Subject: 4 kW flatbed laser cutter, 4000 x 2000 mm

We supply and install machinery for sheet-metal job shops and steel stockholders. We need a flatbed CO2 laser cutting machine of 4 kW for sheets up to 4000 x 2000 mm, and expect to place forty a year.

Our customers cut nests of small parts over two shifts. Relative to the sheet, the head must reach 2 m/s both ways, accelerate at 15 m/s² along the bed and 25 m/s² across it, and be placed within 0.05 mm. The cut must be the same in every corner of the sheet. The head must also clear parts that tip up to 120 mm above the sheet's support.

A load of sheet weighs up to 1500 kg. One load is prepared while the other is being cut, and no more than 45 s may pass between them. Slugs and dross have to come out without anyone climbing into the machine. Fume must be drawn away at the cut at 0.5 m/s or more.

The typical bay gives 15 x 6.5 m of floor for everything, including the laser source, cooling and filter. The slab may carry 26 t of machinery, besides the sheets, and is out of level by up to 10 mm. The supply is 400 V three-phase, 90 kW. Electricity and three cutting gases come up through the floor.

People load and walk beside the machine while it cuts, so it has to satisfy EN ISO 11553-1 on laser hazards. They must be able to see the cut from the side and stop the machine from either end.

Please send us your proposal for the layout, with a statement against each of these points.

# The design

**What has to move**

The first choice is whether the sheet moves or the head. A loaded table weighs about 2 t. At 15 m/s² it would need 30 kN, and a bed twice as long. A gantry with its cutting head should come to about 380 kg and needs 380 × 15 = 5.7 kN. So the sheet lies still and the optics fly. The nozzle travels 4050 × 2050 × 150 mm.

A ball screw can't drive this length. Over 5 m, a 40 mm screw starts to whip at about 200 rpm, and even with a 40 mm lead it would have to turn at 3000 rpm. Rack and pinion reaches the speed, but brings backlash into every reversal of a small contour. I take linear motors with optical scales.

- **Along the bed:** four coils give 7200 N rated and 16,800 N peak, against 5.7 kN.
- **Across:** the carriage with its head weighs about 70 kg and needs 70 × 25 = 1.75 kN. One coil gives 1200 N rated and 3000 N peak, so it works above its rating only during the ramps.
- **Height:** the slide weighs about 15 kg. A 2.4 N m servo on a 10 mm lead gives about 1350 N, and 3000 rpm gives 0.5 m/s. It has a brake, because this axis would fall.

The gantry runs on size 35 rails with six blocks a side, and the carriage on size 25 with four. The loads are small for these sizes; I choose them for stiffness.

The gantry beam is a 250 × 180 × 8 aluminium tube with a 20 mm pad welded on for the track. Together they weigh about 95 kg. In steel they would weigh about 275 kg and raise the moving mass by half. With pinned ends, the carriage's 1050 N at 15 m/s² would bend the beam 0.08 mm sideways, and the beam's own mass with its track about as much again. The feet are 360 long and bolted to 920 mm carriage plates, which should cut that down well.

If power fails, the amplifiers short the motors. The gantry carries ½ × 380 × 2² = 760 J, and meets two shock absorbers of 620 J. The carriage carries 140 J and meets one of 200 J.

**The same cut in every corner**

With fixed mirrors the beam's path would change by 4050 + 2050 = 6100 mm across the bed, and with it the spot. I could accept that and correct the focus, but the beam's width at the lens would still change. Instead, two mirrors ride on a slide that folds the path back on itself. It moves by half the sum of the other two axes, so its travel is 3050 mm and the path keeps its length. The slide weighs about 20 kg. At 20 m/s² it needs 400 N, and its motor is rated at 450 N.

This slide hangs in a steel housing along the left side. Bellows enclose the long runs, and a telescopic tube leads down to the head. The bellows' purge line isn't in the model yet.

**A frame that is also the fume duct**

Drawing 0.7 m/s over the whole bed would take over 6 m³/s. I part the bed into eight zones 0.54 m long and open only the two nearest the head: 1.6 m³/s over 1.07 × 2.1 m gives 0.7 m/s. With four zones twice as long, both would have to open whenever the head stood over the wall between them, and only 0.35 m/s would be left. The air leaves through dampers into the two box girders that carry the tracks, so no separate duct widens the machine.

The girders have 25 mm webs about 890 high. The frame stands unanchored on ten levelling pads, and its weight alone should hold it against the motors. At about 13.6 t with gantry and pallet, and a friction of 0.2, that is 27 kN against a peak of 16.8 kN. With 10 mm webs only 21 kN would be left.

Slugs fall onto a hinged steel belt, straight down or over 40° chutes. The belt tips them into a cart that is pulled out under the front doors.

**Two loads in a 15 m bay**

A second table in line would add 4.3 m to a machine of 13.5 m. A table beside the bed would break the 6.5 m width. So the two pallets share one place behind the machine, on a lift with two decks 300 apart. No member crosses between the upper rails, so a crane can reach the lower pallet.

One chain drive serves both pallets. Its pin lies in a notch under the pallet, and the lift swaps one notch for the other. The motor gives 290 N m on a 77 mm sprocket radius, or 3.7 kN after losses. A 2 t pallet needs 2 kN to gain 1 m/s², and some 0.4 kN to roll. A coned bolt then locks it.

The lift may hold two loaded pallets. With its frame that is about 5.6 t, or 55 kN. Four cylinders of 50 bore give 125 kN at 160 bar, and each has a load-holding valve on its port.

**Making it**

At forty a year nothing repays a casting pattern. Frame, housing and pallets are laser-cut plate and sawn tube, welded. The track pads are ground, drilled and reamed after welding, and pressed-in pins locate each master rail. Carriages are milled or routed 6061. The walls are 2 mm folded sheet, powder-coated. The right wall repeats one panel five times, and the left wall is built on one panel pattern.

I buy the resonator, head, mirrors, guides, motors, CNC, chiller and dust collector.

**Cables and hoses**

They run along the left side into one chain for the gantry and a second for the carriage. The folding slide has its own. The gantry chain's upper run would hang free over 2785 mm, and I expect it to carry itself over about 1800. It therefore glides on polyethylene strips on a shelf, and so does the slide's chain.

**Assembly and service**

The welded frame is levelled first. Then come the conveyor, pallet drive and dampers, the first pallet, and the tracks. The gantry is built on a bench, set on its carriages, squared and dowelled. The housing and shuttle are jacked to the frame's height, anchored and grouted. Walls, resonator and the other units come last. Five hatches in the left wall and a lid in the gantry cover give access to mirrors, chains and the pallet drive.

**Check against the brief**

- **Sheet, 4 kW:** met. The nozzle passes a 4000 × 2000 sheet by 20 mm or more on each side.
- **Speed and acceleration:** met by calculation, with the forces above. The drive across the bed reaches its rating when ramps fill (1.2 / 1.75)² = 47% of the time, so long runs of very small parts are to be tested. The ramps' share in the worst nest has to be worked out first.
- **0.05 mm:** not shown. Under full acceleration the beam bends about 0.16 mm with pinned ends and 0.04 mm with rigid ones, twist left out. The feet's stiffness, the twist and a correction for the aluminium's growth, 0.05 mm over 2 m per degree, have to be worked out before release, then tested.
- **Same cut everywhere:** constant path by geometry; cuts to be tested.
- **120 mm clearance:** met. The nozzle rises 140 mm above the slats.
- **1500 kg:** met for strength: the five bearers alone, with pinned ends, would see about 80 MPa against a yield of 235. Bearers and slats together sag about 3 mm in the middle, which the height sensor has to follow.
- **45 s:** met by calculation. Two runs of 6310 mm at 0.5 m/s and one lift of 300 mm at 50 mm/s take 31 s, and ramps and locks bring it to about 35 s. The rear shutter's 5 s make that 40 s, to be timed once it is built.
- **Scrap:** met for what falls during cutting, by belt and cart. What a moving pallet shakes off behind the belt gathers in a trough, which has to be cleared by hand. That means climbing in, so the need is missed there. The belt and its chutes must run 0.9 m further back instead, up to the duct that joins the girders. How the tail drum then gets in has to be worked out: it leaves its slots backwards, which takes 155 mm, and would have 55 to the duct. A conduit also crosses the place of the chutes.
- **Fume:** not shown. The 0.7 m/s over the two open zones, also where the head stands over the wall between them, leaves out the air that leaks in from the other zones through the belt's tunnel. Its two mouths add 0.9 m² to 2.26 m², which at equal speed leaves 0.5 m/s, and less under a sheet. Flaps there have to be worked out, and the draw tested.
- **Floor:** met, 13.5 × 5.9 m of the 15 × 6.5 m, with the resonator's leads.
- **Mass:** met as drawn, 23.9 t of 26 t without sheets. The missing roof and shutter and the belt's extra length must keep within the rest.
- **10 mm out of level:** met for the frame, which has levelling bolts, and for housing and shuttle, whose jacked plates stand on 25 mm of grout with 15 mm between plate and jack pad. The wall panels have no adjusters. Steel shims up to 10 mm come with the machine and go under them at their anchors, and grout closes the gap between, which would let stray radiation out.
- **90 kW:** missed by the nameplates. They add up to about 131 kVA (machine 39, resonator 55, chiller 28, filter 9), so 90 kW holds only if they don't all peak together. Resonator, chiller and filter run in every cut and make 92 kVA alone. The draw is to be tested; can the bay have a larger supply?
- **Supplies from the floor:** met as drawn for the three cutting gases and for the power of resonator, chiller and filter. The machine's own power lead ends on the floor beside the resonator, and must be led on into a floor duct. The resonator has two further gas hoses; can the bay feed them?
- **Laser safety:** missed, and the weakest point. The walls are 2030 high, but there is no roof. At the rear, the pallets' opening reaches 185 mm above the slats, and nothing shuts it. Stray radiation has to be measured at both, and nobody may overlook the bed. A polycarbonate roof with baffled air inlets must close the top. The rear needs a shutter interlocked with the beam, which may take 5 s of the 45 s. It must stand 0.6 m inside, with a hood back to the wall, because the waiting pallet's tow plate reaches 0.3 m in through the opening. How the roof spans the bed, and how the shutter is guided and driven, has to be worked out. The scrap cart needs an interlock, because its opening stands bare while it is out.
- **View and stops:** met for the stops, with one button on the console and two at the rear. There are polycarbonate panes in the front, right and rear walls, but from the right the track's cover hides the nearest strip of the sheet, and the gantry's end wall has to be looked past at an angle, so from that side the view is missed in part. A camera on the gantry must show the cut on a screen at that wall. Where it sees the nozzle over the whole 2050 mm without the head in the way, and how its lead runs through the chain, has to be worked out.

One more trade-off: the welded frame is 3.2 m wide and travels as an oversize load.

**Open points**

The model that follows still lacks:

- the roof and the rear shutter, without which it can't be released
- the longer belt, the tunnel's flaps, the cart's interlock, the purge line, the camera and the end of the machine's power lead, which hold up its release too.

The gantry's stiffness, twist and growth have to be worked out before release as well. The supplies of power and resonator gas wait for the buyer's answer.

design.py (build123d, millimetres) builds the pieces and their assembly, and ends with product, the parts list, where each made piece names the folder of its shop programs. Its other words: bodies: what moves as one, the first standing still; joins: how the copies of a body hold; joints: a tree, each at 0 in the pose drawn; stops: copies that meet at the end of a range; loops: pins that close a linkage; couples: gears, screws, belts and cables; cables: drawn only; order: each copy with the way it comes from, and how far; show: about six seconds of the product at work; stands: false if it is held, hung or bolted down; mounted: what a wall, door or bench holds; along: threaded on before the wire is fixed; slings: cloth or cord fast to two bodies; carries: the load of its use; yearly: how many are made in a year; spec: the ratings, loads, sizes and flows of such a product; drives: what moves each axis; tools: tool points with their payload; unit: two parts of one bought reducer or screw. Part 1 of 7:

FILE: design.py
"""Flatbed CO2 laser cutter, 4 kW, 4000 x 2000 bed: flying optics on linear motors, and a two-pallet shuttle table.

x runs across the bed from its centre line, y from the front wall toward the shuttle, z up from the floor.
The machine's X and U axes lie along y, its Y axis along x.
"""

import math
from collections import namedtuple

from build123d import *


UP, DOWN, RIGHT, LEFT, BACK, FRONT = (0, 0, 1), (0, 0, -1), (1, 0, 0), (-1, 0, 0), (0, 1, 0), (0, -1, 0)
SIDES = (-1, 1)
HERE = Location()
CUT = Mode.SUBTRACT

# ---------------------------------------------------------------- sizes

PASS_LINE = 900
NOZZLE_X, NOZZLE_Y, NOZZLE_Z = 165, 2680, 903
X_ENDS, Y_ENDS, Z_RANGE, FOCUS_RANGE = (770, 4820), (-1025, 1025), (-13, 137), (-10, 5)
X_RANGE = [end - NOZZLE_Y for end in X_ENDS]
Y_RANGE = [end - NOZZLE_X for end in Y_ENDS]
V_RANGE = [(x + y) / 2 for x, y in zip(X_RANGE, Y_RANGE)]
SHEET_X, SHEET_Y, SHEET_T = (-300, 950), (760, 3260), 2
BLANK_SIZE, BLANK_PITCH, BLANK_ROWS = (70, 110), 88, ((830, 14), (960, 5))

# Frame: two box girders, which are also the fume ducts
GIRDER_X, GIRDER_W, GIRDER_Y = 1390, 300, (130, 6920)
SOLE_W, SOLE_INNER, SOLE_END, SOLE_Z = 420, 1180, 6500, (80, 105)
WEB_T, WEB_INNER, WEB_OUTER, WEB_TOP, WEB_STEP = 25, 1250, 1505, 995, 440
GIRDER_TOP = 1020
RIB_T, RIB_Y, RIB_HOLE = 15, range(1720, 5261, 1180), (160, 600)
# Eight extraction zones; only the two nearest the head are open, so 1.6 m3/s draws down at 0.7 m/s. The ducts are cleaned through the ports
ZONES, ZONE_START, ZONE_L, ZONE_T, ZONE_TOP = 8, 740, 537.5, 6, 745
ZONE_Y = [ZONE_START + k * ZONE_L for k in range(ZONES + 1)]
ZONE_MIDS = [y + ZONE_L / 2 for y in ZONE_Y[:-1]]
FUME_PORT, FUME_PORT_Z = (230, 140), 380
DAMPER_DEPTH, DAMPER_AXIS, DAMPER_FLANGE, DAMPER_SPINDLE, ACTUATOR = 110, 72, (290, 190, 4), 12, (70, 80)
CROSS_TUBE, CROSS_TUBE_Y = (200, 150, 10), [y + 40 for y in ZONE_Y]
CROSS_DUCT, CROSS_DUCT_Y = (200, 400, 10), 6300
DUCT_D, DUCT_Z = 315, 305  # height at the girder
BULKHEAD_TOP = 860
LEVEL_X, LEVEL_Y = 1560, (700, 2000, 3315, 4630, 5930)  # outside the girders, open from above
LEVEL_PAD = [(0, 0), (45, 0), (45, 25), (30, 40), (10.5, 40), (10.5, 30), (0, 30)]
LEVEL_SEAT, LEVEL_BOLT_L = 30, 120
GROUT, JACK_PAD = 25, (60, 10)  # posts and shuttle are jacked to the levelled bed, then anchored and grouted
TROUGH_W, TROUGH = 2260, [(5180, 250), (5260, 130), (5800, 130), (6200, 470)]
CONDUIT_D, CONDUIT_WALL, CONDUIT_Y, CONDUIT_Z = 60, 4, 6050, 613
FLOOR_T, FLOOR_START, GLAND_X, GLAND_Y = 12, 700, 1130, (250, 780, 1330, 1870, 2400)  # closes the extraction zones from below

# Scrap conveyor; it runs toward the front and tips into a cart that is pulled out under the doors
DRUM_D, DRUM_WALL, DRUM_L, DRUM_Y, DRUM_Z = 100, 5, 1600, (5160, 620), 370  # tail and drive
BELT_PITCH, BELT_TEETH, BELT_CHAIN_X, BELT_T, BELT_STRIP, BELT_STRIP_Y = 40, 12, 830, 1.5, (70, 8), (730, 5050)
TAKE_UP, NUT_PLATE = 50, (140, 12)
CONVEYOR_X, CONVEYOR_T, CONVEYOR_Y, CONVEYOR_TOP = 860, 12, (480, 5290), 500
DISC_T, DISC_X, AXLE_X, AXLE_D, SHAFT_D, JOURNAL_L, END_THREAD = 20, 770, 750, 50, 40, 55, 26.5
CHUTE_X, CHUTE_LIP, CHUTE_SLOPE, CHUTE_L = (803, 1060, 1120), 462, 40, ZONE_L - ZONE_T - 4
CART_W, CART_Y, CART_Z, CART_T, CART_SIDE_T, CART_WHEEL, CART_TRAVEL = 1680, (140, 680), (20, 248), 3, 10, (80, 26, 12), 750
KEY_W, KEY_H, KEY_L, KEY_DEPTH = 12, 8, 160, 5  # DIN 6885 for a 40 shaft
GEARBOX, GEARBOX_L, GEAR_FLANGE, GEAR_BOLTS = 160, 185, (220, 15), 190
FLANGE_BEARING, BEARING_BOLTS, INSERT, GRUB_L = (130, 16), 102, (54, 49), 8  # UCF 208

# Pallets
PALLET_L, PALLET_W, PALLET_Y, PALLET_Z = 4200, 2220, (2800, 9110), 760
PALLET_TRAVEL = PALLET_Y[1] - PALLET_Y[0]
PALLET_TUBE, BEARER, BEARER_Y = (60, 120, 6), (80, 40, 4), range(-1360, 1361, 680)
PALLET_INSIDE = (PALLET_W - 2 * PALLET_TUBE[0], PALLET_L - 2 * PALLET_TUBE[0])
COMB_T, COMB_X, COMB_TOP, COMB_SLOT = 4, (-1044, -580, 0, 580, 1044), 880, 3.4
SLAT_T, SLAT_L, SLAT_H, SLAT_COUNT, SLAT_PITCH = 3, 2099, 70, 60, 68
TOOTH_PITCH, TOOTH_H, TOOTH_TIP = 40, 20.5, 3
RETAINER, RETAINER_X, RETAINER_SCREW_Y = (60, 5), 1070, range(-2000, 2001, 1000)
ROLLER_D, ROLLER_Y, ROLLER_BOSS, ROLLER_FLANGE, ROLLER_STUD = 100, (-1750, -580, 580, 1750), (70, 20), 9, 20
ROLLER_SHIM = 3.5  # the rails are welded against a gauge bar, and each roller is shimmed to it, which takes up the weldments' error
RAIL_BAR, RAIL_TOP, RAIL_Y = (105, 40), 770, (980, 6980)
PALLET_STOP, PALLET_BUFFER, PALLET_BUFFER_X = (290, 100, 30), (80, 50), 1010
LOCK_Y, LOCK_D, LOCK_PLAY, LOCK_STROKE, LOCK_BODY, LOCK_FLANGE = -1165, 20, 0.5, 40, (60, 70, 120), (130, 15)  # from the pallet's middle
LOCK_LUG, LOCK_LUG_Z, LOCK_SLOT, LOCK_LEAD = (120, 120, 20), 776, 8, (8250, 660)
TOW_Z, TOW_REACH, TOW_PLATE, TOW_PLAY = 702, 330, (100, 20), 5  # the pallet is locked within 0.5, and the pin is taught its place for each deck
DRAG_D, DRAG_END, DRAG_PLATE, DRAG_BLOCKS, DRAG_RAIL = 36, -1070, (50, 240, 15), 80, (190, 6850)
CHAIN_X, SPROCKET_R, SPROCKET_TEETH, SPROCKET_Y = -1180, 77, 19, (260, 6780)  # 16B chain
CHAIN_W, CHAIN_H, CHAIN_PLAY, CHAIN_DROP, LINK_T = 26, 20, 1, 29, 12  # the upper run lies below the drag pin
SPROCKET_Z = TOW_Z - CHAIN_DROP - SPROCKET_R
CHAIN_STRIP, CHAIN_STRIP_Y, IDLER_FLANGE, IDLER_BOLTS = (90, 8), (480, 6190), (108, 15), 60

# Shuttle table
LIFT_TRAVEL, LIFT_RESERVE, LIFT_Y, LIFT_SIDE_Z = 300, 10, (7000, 11290), (330, 790)
LIFT_BEAM, LIFT_BEAM_Y = (100, 100, 6), (7430, 9125, 10820)
BASE_TUBE, BASE_Y, BASE_W, BASE_X = (200, 120, 8), (7850, 10400), 3000, 830
CORNER_X, CORNER_PLATE, CORNER_SPREAD = 1400, (300, 660, 30), 220
BASE_Z, CORNER_JACKS = GROUT + CORNER_PLATE[2], ((-110, -135), (-110, 135))
SHUTTLE_FOOT = (420, 370, 150)
LIFT_BRACKET_Z, COLUMN_D, COLUMN_TOP = (520, 545), 60, 865
COLUMN_FLANGE, COLUMN_HUB, COLUMN_PRESS, COLUMN_BOLTS = (160, 20), (90, 110), 0.06, 88
COLUMN_BORE = (COLUMN_D - COLUMN_PRESS) / 2
COLUMN_FOOT = [(COLUMN_BORE, 0), (COLUMN_FLANGE[0] / 2, 0), (COLUMN_FLANGE[0] / 2, COLUMN_FLANGE[1]), (COLUMN_HUB[0] / 2, COLUMN_FLANGE[1]), (COLUMN_HUB[0] / 2, COLUMN_HUB[1]),
               (COLUMN_BORE + 1, COLUMN_HUB[1]), (COLUMN_BORE, COLUMN_HUB[1] - 1)]
BUSH_D, BUSH_L, BUSH_FLANGE, BUSH_PLAY = 80, 60, (124, 15), 0.4  # short and free, so that it bears a tilt of 0.4 degrees
BUSH_BORE, BUSH_END = (COLUMN_D + BUSH_PLAY) / 2, BUSH_FLANGE[1] - BUSH_L
BUSH = [(BUSH_BORE + 1, BUSH_END), (BUSH_D / 2 - 1, BUSH_END), (BUSH_D / 2, BUSH_END + 1), (BUSH_D / 2, 0), (BUSH_FLANGE[0] / 2, 0), (BUSH_FLANGE[0] / 2, BUSH_FLANGE[1]),
        (BUSH_BORE, BUSH_FLANGE[1]), (BUSH_BORE, BUSH_END + 1)]

# Profile rail guides to ISO 12090-1, and flat linear motors
Guide = namedtuple("Guide", "rail_w rail_h height block_w block_l holes screw seat")
GUIDE_35 = Guide(34, 29, 55, 70, 112, (50, 50), 8, 18)
GUIDE_25 = Guide(23, 22, 40, 48, 84, (35, 35), 6, 13)
GUIDE_20 = Guide(20, 17.5, 30, 44, 77, (32, 36), 5, 9)
Motor = namedtuple("Motor", "track_w plate_l base magnet coil_w coil_l holes screw plate_screws plate_pitch")
MOTOR_X = Motor(126, 500, 8, 14.5, 96, 380, (56, 300), 8, 3, 190)
MOTOR_Y = Motor(116, 480, 6, 9.5, 84, 320, (56, 180), 6, 5, 96)
MOTOR_V = Motor(116, 480, 6, 9.5, 84, 200, (56, 160), 6, 5, 96)
MAGNET_GAP, READ_HEAD, SCALE_W = 0.5, (12, 50, 37), 10
DATUM_PIN, DATUM_PROUD, FOOT_PIN, FOOT_PINS = (6, 16), 4, (10, 40), ((-55, -155), (55, 155))
Shock = namedtuple("Shock", "d stroke length axis gap striker")
SHOCK_X, SHOCK_Y, SHOCK_FOOT = Shock(33, 50, 130, 36, 8, (90, 28, 36)), Shock(25, 25, 100, 25, 5, (60, 18, 26)), (110, 80, 15)
BUFFER, BUFFER_BOLTS, BUFFER_PAD = (54, 60), (30, 36), 40
# Each track: half the rails' spacing, their ends, their screws, the blocks and coils on the slide, the scale's side, the magnet plates, the master rail's datum pins
Track = namedtuple("Track", "guide motor gauge ends screws blocks coils scale plates pins")
TRACK_X = Track(GUIDE_35, MOTOR_X, 100, (370, 5570), range(410, 5570, 80), (-160, 140, 540), (-5, 395), 144, range(740, 5490, MOTOR_X.plate_l), range(450, 5570, 720))
TRACK_Y = Track(GUIDE_25, MOTOR_Y, 85, (-1250, 1250), range(-1230, 1250, 60), (-120, 120), (0,), 118, range(-960, 1200, MOTOR_Y.plate_l), range(-1200, 1250, 600))
# The V slide is light: every second hole of its rails is screwed, and the others aren't drawn
TRACK_V = Track(GUIDE_25, MOTOR_V, 85, (-1290, 2180), range(-1235, 2180, 120), (-105, 105), (0,), 118, range(-995, 2125, MOTOR_V.plate_l), range(-1205, 2180, 660))
TRACK_Z = Track(GUIDE_20, None, 75, (1065, 1440), range(1095, 1440, 60), (1130, 1250), (), 0, (), ())
X_PAD_Y, X_TRACK_Z = (180, 6180), 1050

# Gantry; y is measured from the nozzle
PLATE_T = 25
X_CARRIAGE_Y, COIL_LEAD_Y, HEAD_LEAD_X, COIL_WATER = (-230, 690), 225, 142, (40, 268)
X_CARRIAGE_TOP = X_TRACK_Z + GUIDE_35.height + PLATE_T
BEAM, BEAM_L, BEAM_Y = (250, 180, 8), 3040, 460
BEAM_FOOT, PAD_T = (260, 360, 20), 20
Y_TRACK_Z = X_CARRIAGE_TOP + BEAM_FOOT[2] + BEAM[1] + PAD_T
COVER_L, COVER_T = 2760, 3
COVER = [(170, 1620), (170, 1650), (-140, 1650), (-140, 1605), (-180, 1605), (-180, 1445)]
COVER_BRACKET_T, COVER_RIB, COVER_RIB_Y = 5, (130, 300), (-160, 90)
CARRIAGE_COVER, CARRIAGE_COVER_AT = (200, 215, 30), (1340, -201)  # it reaches forward over the way cover's last pleats
GANTRY_LID, GANTRY_LID_AT, GANTRY_LAMP_AT, LAMP_LEAD = (1110, 110), (520, 1512), (1200, 1545), (-140, 1420)
TRAY_X, TRAY_Y, TRAY_Z, TRAY_T = (-1300, 1400), (585, 880), (1269, 1340), 3
# A pleat opens to twice its depth less 8, and shuts to 3: the front X covers shut to 330 and have 399 at the stroke's end, the Y covers 228 and 279
X_COVER_Y, Y_COVER_X, X_PLEAT, Y_PLEAT, PLEAT_PITCH, CLOTH = (145, 6600), 1480, 25, 20, 48, 0.5
Chain = namedtuple("Chain", "width height pitch floor deck fixed moving loop")
CHAIN_OF_X = Chain(110, 50, 80, 745, 1136, 3600, 2870, 4700)
CHAIN_OF_Y = Chain(180, 50, 56, 1272, 1550, 200, 220, 890)
CHAIN_OF_V = Chain(60, 30, 40, 1230, 1440, -245, -200, 680)  # its loop lies toward the front
V_CHAIN_X, V_TRAY_Y, BRACKET_T = -1668, (-1950, 450), 5
X_CHAIN_X, Y_CHAIN_Y, CHAIN_WALL, TROUGH_Y = -1642, 775, 2, (300, 3275, 6250)
# The upper runs of the X and V chains glide on shelves, from the moving end's furthest place to the loop's nearest; arm is the underside of the chain's arm
Shelf = namedtuple("Shelf", "chain x arm glide strips")
SHELF_OF_X = Shelf(CHAIN_OF_X, X_CHAIN_X, X_CARRIAGE_TOP, (940, 3740), 2)
SHELF_OF_V = Shelf(CHAIN_OF_V, V_CHAIN_X, CHAIN_OF_V.deck - BRACKET_T, (80, 1680), 1)
SHELF_LEG, SHELF_TAB, SHELF_SCREW_AT = 60, (120, 110), (30, 80)  # down from the shelf's top
GLIDE_T, GLIDE_MARGIN, GLIDE_CLEAR, GLIDE_LEAD_IN = 8, 10, 4, (5, 30)  # clear of the arm; the lead-in's height and slope
GLIDE_BOLTS, GLIDE_BOLT_INSET, GLIDE_SINK, GLIDE_GROWTH = 5, 45, 4.5, 10  # slots and gaps let a strip grow from its middle bolt

# Y carriage and Z slide; x and y are measured from the nozzle
CARRIAGE_W, CARRIAGE_Y = 360, (160, 640)
CARRIAGE_Z = Y_TRACK_Z + GUIDE_25.height
CARRIAGE_TOP = CARRIAGE_Z + PLATE_T
BACK_PLATE_Y, BACK_PLATE_Z, NUT_SLOT = CARRIAGE_Y[0] - PLATE_T, (1060, 1615), (80, 1109, 1325)
Z_BUFFER = (40, 20, 10)  # in each end of the slot; the nut's bracket meets it 3 past the stroke
CHEEK_T, CHEEK = 20, [(0, 0), (140, 0), (140, 60), (40, 185), (0, 185)]
SLIDE_W, SLIDE_T, SLIDE_Z = 220, 20, (1040, 1290)
SLIDE_Y = BACK_PLATE_Y - GUIDE_20.height - SLIDE_T
SCREW_Y, SCREW_D, SCREW_LEAD, SCREW_END = 250, 20, 10, 1090
NUT_BRACKET_W, NUT_BRACKET_Z, NUT_D = 70, (1135, 1175), 36
THRUST, THRUST_NIP = (15, 35, 22), 0.04  # two 7202, back to back, whose outer rings the lantern nips
THRUST_SHIM = (28, 0.5)  # bore and thickness; it is peeled to suit the pair's width and the seat's depth
THRUST_SEAT = THRUST[2] + THRUST_SHIM[1] - THRUST_NIP
LANTERN_D, LANTERN_H, SERVO_SPIGOT, SERVO_PCD = 110, 98, 70, 90  # 80 mm servo flange
SERVO_SHAFT = (19, 35)  # of a 750 W servo motor
LANTERN = [(THRUST[1] / 2 + 0.5, 0), (LANTERN_D / 2 - 1, 0), (LANTERN_D / 2, 1), (LANTERN_D / 2, LANTERN_H - 1), (LANTERN_D / 2 - 1, LANTERN_H),
           (SERVO_SPIGOT / 2 + 0.5, LANTERN_H), (SERVO_SPIGOT / 2, LANTERN_H - 0.5), (SERVO_SPIGOT / 2, LANTERN_H - 5), (25, LANTERN_H - 5), (25, THRUST[2] + 8),
           (15, THRUST[2] + 8), (15, THRUST_SEAT), (THRUST[1] / 2, THRUST_SEAT), (THRUST[1] / 2, 0.5)]
COUPLING_Z, COUPLING, COUPLING_HUBS = 37, (40, 45), (6.5, 38.5)
HEAD_W, HEAD_FRONT, HEAD_Z, LENS_Z = 150, -80, (1003, 1203), 1093
HEAD_COVER_Y, HEAD_COVER_Z, HEAD_WINDOW = -110, (1060, 1470), (160, 1310)
HOOD_Y, HOOD_TOP, HOOD_SKIRT = (180, 940), 1650, (1435, 1610)
CAP_X, CAP_Y, CAP_TOP = (-182, 105), (186, 430), 1735
Y_COIL_LEAD, Y_HEAD_LEAD, HOSE_PORT = (-125, BEAM_Y), (60, 342), (120, 1500)
Y_COIL_WATER = [(HOSE_PORT[0], BEAM_Y + s * 18) for s in SIDES]
BOARD, BOARD_HOLES, BOARD_PLUG_X, BOARD_Y, BOARD_LIFT = (100, 70, 1.6), (90, 60), 25, 460, 8

# Beam housing and optics
HOUSING_X, HOUSING_W, HOUSING_T, HOUSING_Z, HOUSING_Y = -1555, 310, 6, (1680, 1970), (-2155, 1900, 6945)
V_TRACK_Z, V_TRACK_Y, V_Y, V_CARRIAGE = 1745, (-1900, 2300), 470, (280, 320, 20)
CLOSING_T = 15  # the plate that closes the housing behind the V track
POST, POST_X, POST_Y, POST_TOP, POST_FOOT = (150, 150, 8), -1785, (-1900, 400, 3400, 5800), 1800, (240, 300, 25)
POST_TIE, POST_TIE_Z, TIE_PLATE = (100, 100, 6), 692, (20, 220, 200)
REAR_POST, REAR_POST_AT, GUSSET = (120, 160, 6), (-1466, 6830), (320, 345)
WALL_TIE_Y = (560, 2210, 4315, 6600)
SEAM_STRIP, SEAM_STRIP_Y = (290, 24, 1.5), (385, 1885, 3415, 5430)
BEAM_Z, BEAM_BORE, SOURCE_Y = 1550, 50, 3960
WIRE_Z, WIRE_Y, WIRE_HOLE, WIRE_ANCHOR = 1636, (-1700, 5100), 5.5, (210, 15)  # the wires that the beam bellows hang on clear the mirror blocks by 24 and sag 16
MIRROR_FACE, MIRROR_HEEL, MIRROR_H, PORT_BOLTS = 75, 55, 120, 82
MIRROR_FEET = ((40, 40), (-37, 52), (52, -37))
PILLAR_D, PILLAR_L, LONG_PILLAR_L, PILLAR_STUD, PILLAR_THREAD, MIRROR_POST = 22, 75, 135, 12, 13, (80, 80, 5)
PORT_FLANGE, BEAM_TUBE, INNER_TUBE, TELESCOPE_Z = (104, 5, 49), (56, 3), (46, 3), (1360, 1378)
SOURCE_TUBE_L, CUFF_L = 220, 25  # a bellows parts the resonator's tube from the first mirror

# Enclosure
SKIN, FLANGE, FLANGE_HOLE, WALL_H = 2, 40, 22, 2030
LONG_BEND, LONGEST_BEND = 4, 6  # inside radii of folds over 2.5 and 3.5 m, which take a wider die
LEFT_X, RIGHT_X, FRONT_END, REAR_Y = -1995, 1650, -2200, 6950
LEFT_PANEL_W, RIGHT_PANEL_W, RIGHT_START, PARTITION_X, PARTITION_W = 1830, 1370, 100, -1060, 1100
LEDGE_Z, CAP_W = 1820, 130
SPLICE, SPLICE_X, SPLICE_BOLTS = (75, 600, 4), 1568, (-280, -30, 30, 280)  # under the wall cap's joints
REAR_X, REAR_SILL = (-1290, -50, 1190), 1085
REAR_WINDOW, REAR_WINDOW_Z = (600, 570, 90), 1565
SIDE_WINDOW, SIDE_WINDOW_Z = (900, 600, 60), 1480
DOOR_WINDOW, DOOR_WINDOW_Z = (270, 840, 20), 1325
PANE_T, PANE_LAP = 6, 30
PANE_FRAME_W, MULLION = 40, (60, 3)
HATCH, HATCH_X, HATCH_Z, HATCH_LAP = (660, 860), (1300, 1300, 1300, 500, 500), 1300, 30  # to the mirrors, chains and pallet drive in the left bay
GAS_HATCH = (280, 560)
FRONT_MID, DOORWAY, FRONT_PANEL_W, FRONT_SILL = 45, 1090, 600, (380, 775)
HEADER, HEADER_X = (90, 60, 6), (-1440, 1190)
HEADER_Z = WALL_H - HEADER[1]
DOOR_W, DOOR_Y, DOOR_Z, DOOR_TRAVEL, DOOR_BLOCKS, HANGER_L = 570, 46, (750, 1945), 470, 150, 530
DOOR_GUIDE, DOOR_SWITCH_X, DOOR_KEY_AT, DOOR_STRIP = (45, 45, 3), 32, (70, 1961), 28
DOOR_MID = DOOR_W / 2 + 2
SEAM_Z = (300, 1000, 1700)
GAS_CABINET = [(1190, 100), (1190, -450), (1420, -450), (1650, -220), (1650, 100), (1600, 100)]
CONSOLE_Y, CONSOLE = (-1480, -830), [(-480, 0), (-480, 1500), (-575, 2010), (-1060, 2010)]
CONSOLE_MID = sum(CONSOLE_Y) / 2
SERVICE_OPENING, SERVICE_Z, CNC_PANEL, CNC_Z, STOP_AT = (560, 850), 575, (420, 320), 1280, (-895, 1280)
CONSOLE_LID, CONSOLE_LID_X = (410, 590), -805
STACK_AT, STACK_POLE, LAMP_H, STRUT_Y = (-1005, 1950), 310, 60, -1030
CABLE_ENTRY, ENTRY_Y, ENTRY_Z, WALL_ENTRY_Y = (300, 140, 30), -1290, 110, 3590
CONSOLE_BACK_T, EARTH_AT, BOND_AT, WALL_BOND_AT, LUG_L = 6, (250, 220), (-1420, 480), (3850, 300), 40
FAN_TRAY, LOUVRE_Z = (400, 130, 50), 330
ISOLATOR, ISOLATOR_AT, ISOLATOR_HOLE = (200, 300, 130), (-680, 1200), 90
STATION_X, STATION, STATION_Z, SCANNER, SCANNER_Z = 1545, (80, 160, 70), 880, (110, 150, 110), 190  # outside the rear wall, on each side of the shuttle table
MUSHROOM = [(15, 0), (15, 14), (20, 18), (20, 26), (12, 32), (0, 32)]

# Units beside the machine
SOURCE_X, SOURCE_SIDE, SOURCE_Z, STAND_TUBE = (-4120, -2070), (3485, 4270), (560, 1700), (80, 80, 8)
STAND_LEVEL = 90  # from a leg to its levelling bolt
CHILLER_X, CHILLER_Y, CHILLER_H, FAN_D, FAN_X = (-3600, -2120), (610, 1520), 1500, 650, (-3200, -2520)
FILTER_X, FILTER_Y, FILTER_H, FILTER_INLET = (-3895, -2620), (7560, 9500), 2300, (-3105, 1295)

# ---------------------------------------------------------------- features that many pieces share


def seat(at, way=UP):
    """A place whose z points along way."""
    return Location(Plane(at, z_dir=way))


def about(size, middle=0):
    return middle - size / 2, middle + size / 2


def corners(a, b):
    return [(i * a / 2, j * b / 2) for i in SIDES for j in SIDES]


def slab(plane, a, b, c, r=0, mode=Mode.ADD):
    """A rectangle on the plane, from a[0] to a[1] and b[0] to b[1], extruded from c[0] to c[1]."""
    with BuildSketch(plane.offset(c[0])) as sketch:
        with Locations((sum(a) / 2, sum(b) / 2)):
            RectangleRounded(abs(a[1] - a[0]), abs(b[1] - b[0]), r) if r else Rectangle(abs(a[1] - a[0]), abs(b[1] - b[0]))
    extrude(sketch.sketch, amount=c[1] - c[0], dir=plane.z_dir, mode=mode)


def block(x, y, z, r=0, mode=Mode.ADD):
    slab(Plane.XY, x, y, z, r, mode)


def prism(plane, outline, c, r=0, mode=Mode.ADD):
    """A polygon on the plane, extruded from c[0] to c[1]."""
    with BuildSketch(plane.offset(c[0])) as sketch:
        Polygon(*outline, align=None)
        if r:
            fillet(sketch.vertices(), r)
    extrude(sketch.sketch, amount=c[1] - c[0], dir=plane.z_dir, mode=mode)


def rounds(plane, spots, d, c, mode=Mode.ADD):
    """Circles on the plane, extruded from c[0] to c[1]."""
    with BuildSketch(plane.offset(c[0])) as sketch:
        with Locations(*spots):
            Circle(d / 2)
    extrude(sketch.sketch, amount=c[1] - c[0], dir=plane.z_dir, mode=mode)


def disc(d, z, mode=Mode.ADD):
    rounds(Plane.XY, [(0, 0)], d, z, mode)


def turned(profile, mode=Mode.ADD):
    """A profile of (radius, z), revolved about z."""
    with BuildSketch(Plane.XZ) as sketch:
        Polygon(*profile, align=None)
    revolve(sketch.sketch, Axis.Z, mode=mode)


def hollow_section(plane, size, c):
    """Rectangular tube (width, height, wall) with corners of twice the wall."""
    w, h, wall = size
    slab(plane, about(w), about(h), c, 2 * wall)
    slab(plane, about(w - 2 * wall), about(h - 2 * wall), c, wall, CUT)


def folded(plane, path, t, c, r=None):
    """Sheet whose one face follows the path, with the metal on its left; bends have the inside radius r."""
    r = r or t
    ways = [(Vector(b) - Vector(a)).normalized() for a, b in zip(path, path[1:])]
    lefts = [Vector(-w.Y, w.X) for w in ways]
    other = [Vector(p) + (a + b) * (t / (1 + a.dot(b))) for p, a, b in zip(path, lefts[:1] + lefts, lefts + lefts[-1:])]
    with BuildSketch() as sketch:
        Polygon(*path, *[(p.X, p.Y) for p in reversed(other)], align=None)
        for k in range(1, len(path) - 1):
            inside, outside = (other[k], path[k]) if ways[k - 1].cross(ways[k]).Z > 0 else (path[k], other[k])
            fillet(sketch.vertices().sort_by_distance(Vector(inside))[0], r)
            fillet(sketch.vertices().sort_by_distance(Vector(outside))[0], r + t)
    extrude(plane.offset(c[0]) * sketch.sketch, amount=c[1] - c[0], dir=plane.z_dir)


def pan(w, h):
    """A wall panel: its skin lies in the XZ plane, with four flanges toward +y and open, relieved corners."""
    edge = 3 * SKIN
    folded(Plane.XY, [(0, FLANGE), (0, 0), (w, 0), (w, FLANGE)], SKIN, (edge, h - edge))
    folded(Plane.YZ, [(FLANGE, h), (0, h), (0, 0), (FLANGE, 0)], SKIN, (edge, w - edge))


def window(x, z, size):
    slab(Plane.XZ, about(size[0], x), about(size[1], z), (-SKIN, 0), size[2], CUT)


# ---------------------------------------------------------------- screws

PITCH = {3: 0.5, 4: 0.7, 5: 0.8, 6: 1, 8: 1.25, 10: 1.5, 12: 1.75, 16: 2, 20: 2.5, 24: 3}
CLEARANCE = {3: 3.4, 4: 4.5, 5: 5.5, 6: 6.6, 8: 9, 10: 11, 12: 13.5, 16: 17.5}
COUNTERBORE = {4: 8, 5: 10, 6: 11, 8: 15}
CAP_HEAD = {3: (5.5, 2.5), 4: (7, 3), 5: (8.5, 4), 6: (10, 5), 8: (13, 6), 10: (16, 8), 12: (18, 10), 16: (24, 14)}  # head and key, ISO 4762
BUTTON_HEAD = {5: (9.5, 2.75, 3), 6: (10.5, 3.3, 4)}  # head, its height and key, ISO 7380
CLINCH = (6.4, 0.9, 8.7, 2)  # M5 self-clinching nut: shank and body
RELIEF = {8: (6.2, 2)}  # root and width
NUT = {6: (10, 5.2), 20: (30, 18)}  # across flats and height, ISO 4032


def screw_name(head, d, length):
    """Button heads clamp thin sheet, and come with a nylon locking patch."""
    return f"{head} screw M{d}x{length}" + " with nylon patch" * (head == "Button")


class Screws:
    """Like screws that go in at one step. Each seat lies under a head, its z toward the head; with a grip, each has a nut."""

    seats_of, nut_seats, every = {}, [], []

    def __init__(self, d, length, seats, places=(HERE,), body="frame", head="Cap", grip=0):
        self.d, self.length, self.body, self.kind = d, length, body, (head, d, length)
        self.seats = [place * s for place in places for s in seats]
        like = Screws.seats_of.setdefault(self.kind, [])
        self.names = [f"{screw_name(*self.kind)}-{len(like) + k + 1}" for k in range(len(self.seats))]
        like += self.seats
        self.nuts = [f"Nut M6-{len(Screws.nut_seats) + k + 1}" for k in range(len(self.seats)) if grip]
        Screws.nut_seats += [s * Pos(0, 0, -grip) * Rot(180, 0, 0) for s in self.seats if grip]
        Screws.every.append(self)

    def seen_from(self, places):
        """The seats whose screws pass through the piece being built, in its coordinates, for a piece that lies at these places."""
        box, found = BuildPart._get_context().part.bounding_box(), {}
        for s in (place.inverse() * s for place in places for s in self.seats):
            head, tip = s.position, (s * Pos(0, 0, -self.length)).position
            if all(min(a, b) < high - 0.01 and max(a, b) > low + 0.01 for a, b, low, high in zip(head, tip, box.min, box.max)):
                found.setdefault(tuple(round(v, 1) + 0.0 for v in (*head, *tip)), s)
        return list(found.values())

    def under_blocks(self, blocks, places, guide, shift, travel=300):
        """The steps for a rail's screws; for those that a block covers, it is run aside with the blocks ahead of it."""
        way, left, steps = [round(v, 4) + 0.0 for v in Plane(self.seats[0]).z_dir], dict(zip(self.names, self.seats)), []
        for k, place in enumerate(places):
            spots = {name: (place.inverse() * s).position for name, s in left.items()}
            covered = [name for name, p in spots.items() if abs(p.X) < 1 and abs(p.Y) < guide.block_l / 2 + self.d + 1]
            left = {name: s for name, s in left.items() if name not in covered}
            steps += [{"put": covered, "from": way, "travel": travel, "aside": dict.fromkeys(blocks[k:], [round(v, 1) + 0.0 for v in Plane(place).y_dir * shift])}] * bool(covered)
        return [{"put": list(left), "from": way, "travel": travel}, *steps]

    def clinch_nuts(self, grip):
        return [s * Pos(0, 0, -grip) * Rot(180, 0, 0) for s in self.seats]

    def steps(self, travel=None):
        ways = [tuple(round(v, 4) + 0.0 for v in Plane(s).z_dir) for s in self.seats]
        return [{"put": [n for n, w in zip(names, ways) if w == way], "from": [sign * v for v in way], "travel": travel or self.length + 10}
                for names, sign in ((self.names, 1), (self.nuts, -1)) if names for way in dict.fromkeys(ways)]


def holes(seats, d, depth, above=0):
    with Locations(*[s * Pos(0, 0, (above - depth) / 2) for s in seats]):
        Cylinder(d / 2, depth + above, mode=CUT)


def drilled(seats, d, depth, mouth=()):
    """Blind holes that end in the drill's point; mouth is the profile of a wider start."""
    with BuildPart(mode=Mode.PRIVATE) as tool:
        turned([(0, 0), (0, -depth - d / 2 * math.tan(math.radians(31))), (d / 2, -depth), *(mouth or [(d / 2, 0)])])
    with Locations(*seats):
        add(tool.part, mode=CUT)


def tapped(seats, d, depth):
    """Threads at their major diameter, with the tap drill three pitches deeper."""
    core = round(d - PITCH[d] + 0.01, 1)
    drilled(seats, core, depth + 3 * PITCH[d], [(core / 2, -depth), (d / 2, -depth), (d / 2, 0)])


def clear(screws, *places, sunk=False):
    """Clearance holes for these screws, counterbored if their heads are sunk."""
    seats = screws.seen_from(places or [HERE])
    holes(seats, CLEARANCE[screws.d], screws.length)
    if sunk:
        holes(seats, COUNTERBORE[screws.d], 0, 2 * screws.d + 4)


def slots(screws, place, way, travel=None):
    """Slots that let screws be shifted, or take up the error in the length of their row."""
    with BuildSketch(*[Plane(s.position, x_dir=way, z_dir=Plane(s).z_dir) for s in screws.seen_from([place])]) as sketch:
        SlotCenterToCenter(travel or screws.d, CLEARANCE[screws.d])
    extrude(sketch.sketch, amount=-screws.length, mode=CUT)


def tap(screws, *places, through=0):
    """Tapped holes for these screws, two pitches past their tips; or right through, within that depth below their heads."""
    seats = screws.seen_from(places or [HERE])
    holes(seats, screws.d, through) if through else tapped(seats, screws.d, screws.length + 2 * PITCH[screws.d])


def threads_for(screws, place, grip, box=None):
    """The tapped holes of a bought unit at this place, for screws that pass grip before they enter it."""
    seats = [place.inverse() * s for s in screws.seats]
    seats = [s for s in seats if s.position.length < (box or math.inf)]
    return [{"male": False, "d": screws.d, "pitch": PITCH[screws.d], "from": list((s * Pos(0, 0, -grip)).position),
             "to": list((s * Pos(0, 0, -screws.length - 2 * PITCH[screws.d])).position)} for s in seats]


def pin_holes(seats, pin, place=HERE, through=False):
    """Reamed holes for dowel pins; each seat is the outer end of its pin."""
    seats = [place.inverse() * s for s in seats]
    holes(seats, pin[0], pin[1] + 10) if through else drilled(seats, pin[0], pin[1] + 3)


def make_dowel(pin):
    d, length = pin
    with BuildPart() as part:
        disc(d, (0, length))
        chamfer(part.edges().filter_by(GeomType.CIRCLE), d / 10)
    return part.part


def make_screw(head, d, length):
    with BuildPart() as part:
        if head == "Cap":
            (across, key), high = CAP_HEAD[d], d
            crown = [(across / 2, 0.9 * d), (0.45 * across, d)]
        else:
            across, high, key = BUTTON_HEAD[d]
            crown = [(across / 2, 0.15 * high), (0.45 * across, 0.4 * high), (0.21 * across + 0.3, high)]
        turned([(0, -length), (d / 2 - 0.5, -length), (d / 2, 0.5 - length), (d / 2, 0), (across / 2, 0), *crown, (0, high)])
        with BuildSketch(Plane.XY.offset(high)):
            RegularPolygon(key / 2, 6, major_radius=False)
        extrude(amount=-0.55 * high, mode=CUT)
    return part.part


def make_nut(d):
    with BuildPart() as part:
        with BuildSketch():
            RegularPolygon(NUT[d][0] / 2, 6, major_radius=False)
            Circle(d / 2, mode=CUT)
        extrude(amount=NUT[d][1])
    return part.part


def make_clinch_nut():
    shank, depth, across, high = CLINCH
    with BuildPart() as part:
        turned([(2.5, -depth), (shank / 2, -depth), (shank / 2, 0), (across / 2, 0), (across / 2, high), (2.5, high)])
    return part.part


def screwed(head, d, length):
    screw = make_screw(head, d, length)
    return [place * screw for place in Screws.seats_of[head, d, length]]


def copies(places, piece):
    return [place * piece for place in places]


# ---------------------------------------------------------------- where things lie

ALONG_X = Rot(0, 0, -90)  # a track's own y runs across the bed
TURNED = {-1: HERE, 1: Rot(0, 0, 180)}

# Frame
SOLE_MID = (GIRDER_Y[0] + SOLE_END) / 2
SOLES = [Pos(s * (SOLE_INNER + SOLE_W / 2), SOLE_MID, SOLE_Z[0]) * TURNED[s] for s in SIDES]
INNER_WEBS = [Pos(s * (WEB_INNER + WEB_T / 2), 0, 0) for s in SIDES]
OUTER_WEBS = [Pos(s * (WEB_OUTER + WEB_T / 2), 0, 0) for s in SIDES]
TOP_PLATES = [Pos(s * GIRDER_X, GIRDER_Y[0], WEB_TOP) for s in SIDES]
END_RIBS = [Pos(s * GIRDER_X, y, SOLE_Z[1]) for s in SIDES for y in (GIRDER_Y[0] + 20, SOLE_END - 20)]
DUCT_RIBS = [Pos(s * GIRDER_X, y, SOLE_Z[1]) for s in SIDES for y in RIB_Y]
CROSS_TOP = SOLE_Z[1] + CROSS_TUBE[1]
CROSS_TUBES = [Pos(0, y, SOLE_Z[1] + CROSS_TUBE[1] / 2) for y in CROSS_TUBE_Y]
FLOOR_L = (SOLE_END - FLOOR_START) / 2
FLOORS = [Pos(0, FLOOR_START + k * FLOOR_L, SOLE_Z[1]) for k in range(2)]
ZONE_WALLS = [Pos(0, y, 0) for y in ZONE_Y]
DAMPERS = [Location(Plane((s * WEB_INNER, y, FUME_PORT_Z), x_dir=(0, -s, 0), z_dir=(-s, 0, 0))) for y in ZONE_MIDS for s in SIDES]  # own y is up
DAMPER_NAMES = [f"damper {zone + 1} {side}" for zone in range(ZONES) for side in ("left", "right")]
X_TRACKS = [Pos(s * GIRDER_X, 0, X_TRACK_Z) for s in SIDES]
X_COVER_ENDS = [Pos(s * GIRDER_X, y, GIRDER_TOP) * TURNED[k] for s in SIDES for y, k in zip(X_COVER_Y, SIDES)]
RAIL_X = WEB_INNER - RAIL_BAR[0] / 2
BED_RAILS = [Pos(s * RAIL_X, RAIL_Y[0], RAIL_TOP) for s in SIDES]
LEVELLERS = [Pos(s * LEVEL_X, y, 0) for s in SIDES for y in LEVEL_Y]

# Conveyor and pallet drive; a drive's own z is its shaft
CONVEYOR_SIDES = [Pos(s * (CONVEYOR_X + CONVEYOR_T / 2), 0, 0) for s in SIDES]
CONVEYOR_FACE = CONVEYOR_X + CONVEYOR_T
DRUM_ENDS = [Location(Plane((0, y, DRUM_Z), x_dir=(0, 0, s), z_dir=(s, 0, 0))) for y in DRUM_Y for s in SIDES]
DRUM_BEARINGS = [end * Pos(0, 0, CONVEYOR_FACE) for end in DRUM_ENDS[:3]]
NUT_PLATES = [end * Pos(0, 0, CONVEYOR_X - NUT_PLATE[1]) * TURNED[s] for end, s in zip(DRUM_ENDS, SIDES)]  # own +x is down
BELT_STRIPS = [Pos(s * (CONVEYOR_X - BELT_STRIP[0] / 2), 0, DRUM_Z + z - CHAIN_H / 2 - 1) for s in SIDES for z in (SPROCKET_R, -SPROCKET_R - 2 * CHAIN_PLAY)]
GRUBS = [Rot(0, 0, angle) * seat((SHAFT_D / 2 - 0.01 + GRUB_L, 0, INSERT[1] - 6), RIGHT) for angle in (30, 150)]
CONVEYOR_DRIVE = DRUM_ENDS[3] * Pos(0, 0, CONVEYOR_FACE)
PALLET_DRIVE = Location(Plane((-WEB_INNER - WEB_T, SPROCKET_Y[1], SPROCKET_Z), x_dir=FRONT, z_dir=LEFT))
GEARMOTORS = [CONVEYOR_DRIVE, PALLET_DRIVE]
CHAIN_OFFSET = -WEB_INNER - WEB_T - CHAIN_X
KEYS = [CONVEYOR_DRIVE * Pos(0, 0, 15), PALLET_DRIVE * Pos(0, 0, CHAIN_OFFSET - 10)]
IDLER = seat((-WEB_INNER, SPROCKET_Y[0], SPROCKET_Z), RIGHT)
IDLER_END = WEB_INNER + CHAIN_X + 14.5
SHAFT_ENDS = [*[p * Pos(0, 0, GEARBOX_L) for p in GEARMOTORS], IDLER * Pos(0, 0, IDLER_END)]
CHAIN_STRIPS = [Pos(-WEB_INNER, 0, SPROCKET_Z + z - CHAIN_H / 2 - 1) for z in (SPROCKET_R, -SPROCKET_R - 2 * CHAIN_PLAY)]
CHUTES = [Pos(0, y, 0) * TURNED[-s] for s in SIDES for y in ZONE_MIDS]
CART_SIDES = [Pos(s * (CART_W + CART_SIDE_T) / 2, 0, 0) for s in SIDES]
CART_AXLES = [(y - s * 60, CART_WHEEL[0] / 2) for y, s in zip(CART_Y, SIDES)]
CART_WHEELS = [seat((s * (CART_W / 2 + CART_SIDE_T), y, z), (s, 0, 0)) for s in SIDES for y, z in CART_AXLES]
CART_HANDLES = [Pos(s * 300, CART_Y[0], 200) * Rot(0, 90, 0) for s in SIDES]
GATE_SENSOR = seat((-WEB_INNER, 6860, 945), RIGHT)
PALLET_SWITCHES = [seat((-WEB_INNER, y, 930), RIGHT) for y in (4850, 5950)]

# Pallets and shuttle
PALLETS = [Pos(0, y, PALLET_Z) for y in PALLET_Y]
ROLLER_Z = RAIL_TOP + ROLLER_D / 2 - PALLET_Z
ROLLER_SEATS = [p * seat((s * PALLET_W / 2, y, ROLLER_Z), (s, 0, 0)) for p in PALLETS for s in SIDES for y in ROLLER_Y]
PALLET_SIDES = [p * Pos(s * (PALLET_W - PALLET_TUBE[0]) / 2, 0, PALLET_TUBE[1] / 2) for p in PALLETS for s in SIDES]
PALLET_ENDS = [p * Pos(0, s * (PALLET_L - PALLET_TUBE[0]) / 2, PALLET_TUBE[1] / 2) for p in PALLETS for s in SIDES]
BEARERS = [p * Pos(0, y, BEARER[1] / 2) for p in PALLETS for y in BEARER_Y]
COMBS = [p * Pos(x, 0, BEARER[1]) for p in PALLETS for x in COMB_X]
SLAT_Y = [(k - (SLAT_COUNT - 1) / 2) * SLAT_PITCH for k in range(SLAT_COUNT)]
SLATS = [Pos(0, middle + y, PASS_LINE - SLAT_H) for middle in PALLET_Y for y in SLAT_Y]
RETAINERS = [p * Pos(s * RETAINER_X, 0, PALLET_TUBE[1]) * TURNED[-s] for p in PALLETS for s in SIDES]
TOWS = [Pos((TOW_PLATE[0] - PALLET_W) / 2, y - PALLET_L / 2, TOW_Z) for y in PALLET_Y]
DRAG_Y = PALLET_Y[0] - PALLET_L / 2 - TOW_REACH
DRAG_TRACK = Location(Plane((-WEB_INNER, 0, TOW_Z), x_dir=DOWN, z_dir=RIGHT))
DRAG_SLIDE = DRAG_TRACK * Pos(0, DRAG_Y, 0)
DRAG_BLOCK_PLACES = [DRAG_SLIDE * Pos(0, s * DRAG_BLOCKS, 0) for s in SIDES]
DRAG_FACE = DRAG_SLIDE * Pos(0, 0, GUIDE_20.height + DRAG_PLATE[2])
PALLET_HOMES = [(-1, PALLET_Y[0], RAIL_TOP), (1, PALLET_Y[1], RAIL_TOP), (1, PALLET_Y[1], RAIL_TOP - LIFT_TRAVEL)]  # the end that is stopped, on the bed and on each deck
PALLET_STOPS = [Pos(s * WEB_INNER, y + end * (PALLET_L / 2 + PALLET_BUFFER[1] + PALLET_STOP[2] / 2), z) * TURNED[s] for end, y, z in PALLET_HOMES for s in SIDES]
PALLET_BUFFERS = [seat((s * PALLET_BUFFER_X, y + end * (PALLET_L / 2 + PALLET_BUFFER[1]), z + PALLET_STOP[1] / 2), (0, -end, 0)) for end, y, z in PALLET_HOMES for s in SIDES]
LOCKS = [Pos(RAIL_X, y + LOCK_Y, z - RAIL_BAR[1]) for _, y, z in PALLET_HOMES]  # under the right rail
LOCK_NAMES = ("bed lock", "upper lock", "lower lock")
LOCK_LUGS = [Pos(RAIL_X, y + LOCK_Y, LOCK_LUG_Z) for y in PALLET_Y]
CORNERS = [Pos(s * CORNER_X, y, 0) * TURNED[s] for s in SIDES for y in BASE_Y]  # own +x points to the table
COLUMNS = [c * Pos(0, CORNER_SPREAD, BASE_Z) for c in CORNERS]
CYLINDERS = [c * Pos(0, -CORNER_SPREAD, BASE_Z) for c in CORNERS]
LIFT_BRACKETS = [c * Pos(0, 0, LIFT_BRACKET_Z[0]) for c in CORNERS]
BUSHES = [c * Pos(0, CORNER_SPREAD, LIFT_BRACKET_Z[1]) for c in CORNERS]
BRACKET_REACH = CORNER_X - WEB_INNER - WEB_T
LIFT_RAILS = [Pos(s * RAIL_X, LIFT_Y[0], z) for s in SIDES for z in (RAIL_TOP, RAIL_TOP - LIFT_TRAVEL)]
POWER_PACK = Pos(0, 10950, 0)

# Gantry
GANTRY = Pos(0, NOZZLE_Y, 0)
X_SLIDES = [track * GANTRY for track in X_TRACKS]
X_CARRIAGES = [slide * Pos(0, 0, GUIDE_35.height) for slide in X_SLIDES]
BEAM_FEET = [GANTRY * Pos(s * GIRDER_X, BEAM_Y, X_CARRIAGE_TOP) for s in SIDES]
GANTRY_BEAM = GANTRY * Pos(0, BEAM_Y, Y_TRACK_Z - PAD_T - BEAM[1] / 2)
Y_TRACK = GANTRY * Pos(0, BEAM_Y, Y_TRACK_Z) * ALONG_X
Y_COVER_ENDS = [Y_TRACK * Pos(0, s * Y_COVER_X, 0) * TURNED[s] for s in SIDES]
Y_SLIDE = Y_TRACK * Pos(0, NOZZLE_X, 0)
COVER_BRACKETS = [GANTRY * Pos(s * COVER_L / 2, 0, X_CARRIAGE_TOP) for s in SIDES]
COVER_RIBS = [GANTRY * Pos(s * (COVER_L / 2 - COVER_BRACKET_T), y, COVER[-1][1] - 5) * TURNED[s] for s in SIDES for y in COVER_RIB_Y]
CARRIAGE_COVERS = [GANTRY * Pos(s * CARRIAGE_COVER_AT[0], CARRIAGE_COVER_AT[1], X_CARRIAGE_TOP) for s in SIDES]
GANTRY_LID_PLACE, GANTRY_LAMP = (GANTRY * Location(Plane((x, COVER[-1][0], z), x_dir=RIGHT, z_dir=FRONT)) for x, z in (GANTRY_LID_AT, GANTRY_LAMP_AT))
FOOT_DOWELS = [foot * Pos(x, y, BEAM_FOOT[2]) for foot in BEAM_FEET for x, y in FOOT_PINS]
X_CHAIN = Pos(X_CHAIN_X, 0, 0)
X_CHAIN_ARM = Pos(X_CHAIN_X, CHAIN_OF_X.moving + 40, X_CARRIAGE_TOP)
Y_CHAIN = GANTRY * Pos(0, Y_CHAIN_Y, 0) * ALONG_X

# Carriage and Z slide
CARRIAGE = Pos(NOZZLE_X, NOZZLE_Y, 0)
Z_TRACK = CARRIAGE * Location(Plane((0, BACK_PLATE_Y, 0), x_dir=RIGHT, z_dir=FRONT))
CHEEKS = [CARRIAGE * Pos(s * (CARRIAGE_W - CHEEK_T) / 2, CARRIAGE_Y[0], CARRIAGE_TOP) for s in SIDES]
SPINDLE = CARRIAGE * Pos(0, SCREW_Y, CARRIAGE_TOP)
SERVO = SPINDLE * Pos(0, 0, LANTERN_H)

BALL_NUT = CARRIAGE * Pos(0, SCREW_Y, NUT_BRACKET_Z[0])
BOARD_PLACE = CARRIAGE * Pos(0, BOARD_Y, CARRIAGE_TOP + BOARD_LIFT)
HEAD_PORT = CARRIAGE * Pos(0, 0, HEAD_Z[1])
Z_BUFFERS = [CARRIAGE * seat((0, BACK_PLATE_Y + PLATE_T / 2, z), way) for z, way in zip(NUT_SLOT[1:], (UP, DOWN))]

# Housing and optics. A mirror block's ports look along its own +x and +y, and its pillars stand toward -z
HOUSING = Pos(HOUSING_X, 0, V_TRACK_Z)
HOUSING_HALVES = [HOUSING * Pos(0, sum(y) / 2, 0) * TURNED[-s] for y in (HOUSING_Y[:2], HOUSING_Y[1:]) for s in SIDES]
V_TRACK = HOUSING * Rot(0, 180, 0)
V_SLIDE = V_TRACK * Pos(0, V_Y, 0)
V_PLATE = V_SLIDE * Pos(0, 0, GUIDE_25.height)
V_CHAIN = Pos(V_CHAIN_X, 0, 0) * TURNED[1]
V_ARM = Pos(V_CHAIN_X, V_Y - V_CARRIAGE[1] / 2, 0)
V_PLATE_Z = V_TRACK_Z - GUIDE_25.height - V_CARRIAGE[2] / 2
WIRE_ANCHORS = [HOUSING * Pos(0, y + s * WIRE_ANCHOR[1] / 2, 0) for y, s in zip(WIRE_Y, SIDES)]
POSTS = [Pos(POST_X, y, 0) for y in POST_Y]
X_SHELF, V_SHELF = (Pos(shelf.x, 0, shelf.arm - GLIDE_CLEAR - GLIDE_T) for shelf in (SHELF_OF_X, SHELF_OF_V))  # on the steel's top
SHELF_POST_Y, POST_FACE = POST_Y[1:3], POST_X + POST[0] / 2
TIE_PLATES = [Pos(-WEB_OUTER - WEB_T, y, POST_TIE_Z) for y in POST_Y[1:]]
REAR_POST_PLACE = Pos(*REAR_POST_AT, GIRDER_TOP)
WALL_TIES = [Pos(HOUSING_X - HOUSING_W / 2, y, LEDGE_Z - 6) for y in WALL_TIE_Y]
SEAM_STRIPS = [Pos(HOUSING_X, y, HOUSING_Z[1]) for y in SEAM_STRIP_Y]
POST_JACKS = [(0, s * (POST_FOOT[1] / 2 - 35)) for s in SIDES]
JACKS = [*[p * Pos(x, y, GROUT + POST_FOOT[2]) for p in POSTS for x, y in POST_JACKS], *[c * Pos(x, y, BASE_Z) for c in CORNERS for x, y in CORNER_JACKS]]  # on top of their plates
JACK_PADS = [Pos(p.position.X, p.position.Y, 0) for p in JACKS]
OUT_X, RETURN_X = HOUSING_X - MIRROR_FACE, HOUSING_X + MIRROR_FACE
MIRRORS = [Location(Plane((x, y, BEAM_Z), x_dir=port, z_dir=up)) for x, y, port, up in (
    (OUT_X, SOURCE_Y, FRONT, DOWN), (OUT_X, V_Y, BACK, DOWN), (RETURN_X, V_Y, LEFT, DOWN), (RETURN_X, NOZZLE_Y, FRONT, UP), (NOZZLE_X, NOZZLE_Y, LEFT, FRONT))]
MIRROR_BODIES = ["frame", "V slide", "V slide", "gantry", "carriage"]
DIAGONAL = Location(Plane((0, 0, 0), x_dir=(1, -1, 0), z_dir=(-1, -1, 0)))
PORTS = [Location(Plane((MIRROR_FACE, 0, 0), x_dir=BACK, z_dir=RIGHT)), Location(Plane((0, MIRROR_FACE, 0), x_dir=LEFT, z_dir=BACK))]
PILLARS = [[m * Pos(x, y, -MIRROR_H / 2 - (PILLAR_L if k else LONG_PILLAR_L)) for x, y in MIRROR_FEET] for k, m in enumerate(MIRRORS)]
MIRROR_STAND = Pos(RETURN_X + 5, NOZZLE_Y - 5, X_CARRIAGE_TOP)
STAND_H = BEAM_Z - MIRROR_H / 2 - PILLAR_L - X_CARRIAGE_TOP
SOURCE_PORT = Location(Plane((SOURCE_X[1], SOURCE_Y, BEAM_Z), x_dir=BACK, z_dir=RIGHT))
PORT_FLANGES = [MIRRORS[0] * PORTS[1], SOURCE_PORT, MIRRORS[4] * PORTS[1], HEAD_PORT]

# Enclosure
LEFT_PANELS = [Pos(LEFT_X, FRONT_END + k * LEFT_PANEL_W, 0) * Rot(0, 0, -90) for k in range(1, 6)]
RIGHT_PANELS = [Pos(RIGHT_X, RIGHT_START + k * RIGHT_PANEL_W, 0) * Rot(0, 0, 90) for k in range(5)]
SPLICES = [Pos(SPLICE_X, RIGHT_START + k * RIGHT_PANEL_W, WALL_H - SKIN) for k in (2, 4)]
PARTITIONS = [Pos(PARTITION_X, FRONT_END + k * PARTITION_W, 0) * Rot(0, 0, 90) for k in range(2)]
END_PANEL = Pos(PARTITION_X, FRONT_END, 0) * Rot(0, 0, 180)
REAR_PANEL_W = REAR_X[1] - REAR_X[0]
REAR_PANELS = [Pos(x, REAR_Y, REAR_SILL) for x in REAR_X[:2]]
REAR_LEFT, REAR_RIGHT, REAR_LOW = Pos(LEFT_X, REAR_Y, 0), Pos(REAR_X[2], REAR_Y, REAR_SILL), Pos(-REAR_X[0], REAR_Y, 0)
REAR_PANES = [p * Pos(REAR_PANEL_W / 2, SKIN, REAR_WINDOW_Z - REAR_SILL) for p in REAR_PANELS]
SIDE_PANES = [p * Pos(RIGHT_PANEL_W / 2, SKIN, SIDE_WINDOW_Z) for p in RIGHT_PANELS]
PANE_FRAMES = [p * Pos(0, y, 0) for y in (-2 * SKIN, PANE_T) for p in REAR_PANES]
HATCHES = [Location(Plane((LEFT_X, p.position.Y - x, HATCH_Z), x_dir=FRONT, z_dir=LEFT)) for p, x in zip(LEFT_PANELS, HATCH_X)]  # own y is up
STATIONS, SCANNERS = ([Location(Plane((s * STATION_X, REAR_Y + SKIN, z), x_dir=LEFT, z_dir=BACK)) for s in SIDES] for z in (STATION_Z, SCANNER_Z))  # own y is up
FRONT_PANELS = [Pos(FRONT_MID + s * (DOORWAY + FRONT_PANEL_W) / 2 - FRONT_PANEL_W / 2, 0, FRONT_SILL[0]) for s in SIDES]
SILL = Pos(FRONT_MID - DOORWAY / 2, 0, FRONT_SILL[0])
HEADER_PLACE = Pos(0, HEADER[0] / 2, WALL_H - HEADER[1] / 2)
DOORS = [Pos(FRONT_MID + s * DOOR_MID - DOOR_W / 2, DOOR_Y, DOOR_Z[0]) for s in SIDES]
FRONT_PANES = [*[p * Pos(FRONT_PANEL_W / 2, SKIN, DOOR_WINDOW_Z - FRONT_SILL[0]) for p in FRONT_PANELS], *[p * Pos(DOOR_W / 2, SKIN, DOOR_WINDOW_Z - DOOR_Z[0]) for p in DOORS]]
DOOR_TRACKS = [Location(Plane((FRONT_MID + s * DOOR_MID, HEADER[0], WALL_H - HEADER[1] / 2), x_dir=(0, 0, s), z_dir=BACK)) for s in SIDES]  # own +y opens
DOOR_RAIL = (-DOOR_BLOCKS - GUIDE_20.block_l / 2, DOOR_BLOCKS + GUIDE_20.block_l / 2 + DOOR_TRAVEL)
DOOR_STOPS = [t * Pos(0, y + s * 15, 0) for t in DOOR_TRACKS for y, s in zip(DOOR_RAIL, SIDES)]
HANGERS = [Pos(FRONT_MID + s * DOOR_MID, 0, 0) for s in SIDES]
HANDLES = [Pos(FRONT_MID + s * 45, DOOR_Y, 1190) for s in SIDES]
DOOR_SWITCHES = [Location(Plane((FRONT_MID + s * DOOR_SWITCH_X, HEADER[0], WALL_H - HEADER[1] / 2), x_dir=UP, z_dir=BACK)) for s in SIDES]
DOOR_KEYS = [Location(Plane((FRONT_MID + s * DOOR_KEY_AT[0], HEADER[0] + GUIDE_20.height, DOOR_KEY_AT[1]), x_dir=(s, 0, 0), z_dir=FRONT)) for s in SIDES]  # on the hangers
BULKHEAD_Y = GIRDER_Y[0] + 20
DOOR_GUIDE_PLACE = Pos(FRONT_MID, BULKHEAD_Y - (WEB_T + DOOR_GUIDE[0]) / 2, FRONT_SILL[1])
CONSOLE_BACK_X = PARTITION_X + CONSOLE_BACK_T
CABLE_ENTRIES = [Location(Plane((CONSOLE_BACK_X, ENTRY_Y, ENTRY_Z), x_dir=BACK, z_dir=RIGHT)), Location(Plane((LEFT_X, WALL_ENTRY_Y, ENTRY_Z), x_dir=FRONT, z_dir=LEFT))]
EARTH = Location(Plane((-WEB_OUTER - WEB_T, *EARTH_AT), x_dir=FRONT, z_dir=LEFT))
BOND = Location(Plane((CONSOLE_BACK_X, *BOND_AT), x_dir=BACK, z_dir=RIGHT))
WALL_BOND = Location(Plane((LEFT_X + SKIN, *WALL_BOND_AT), x_dir=BACK, z_dir=RIGHT))
MAIN_SWITCH = Location(Plane((ISOLATOR_AT[0], CONSOLE_Y[0], ISOLATOR_AT[1]), x_dir=RIGHT, z_dir=FRONT))
ON_CONSOLE = Location(Plane((CONSOLE[0][0], CONSOLE_MID, 0), x_dir=BACK, z_dir=RIGHT))  # own y is up
IN_CONSOLE = Location(Plane((CONSOLE_BACK_X, CONSOLE_MID, 0), x_dir=BACK, z_dir=RIGHT))
FAN_PLACE = ON_CONSOLE * Pos(0, SERVICE_Z - LOUVRE_Z, 0)
# On the console's back: switchgear below, drives above it, and the small units behind the CNC
Module = namedtuple("Module", "place w h depth")
AMPLIFIERS = [Module(IN_CONSOLE * Pos(x, 750, 0), 70, 340, 260) for x in range(-120, 240, 84)]
DRIVE_SUPPLY = Module(IN_CONSOLE * Pos(-215, 750, 0), 90, 340, 260)
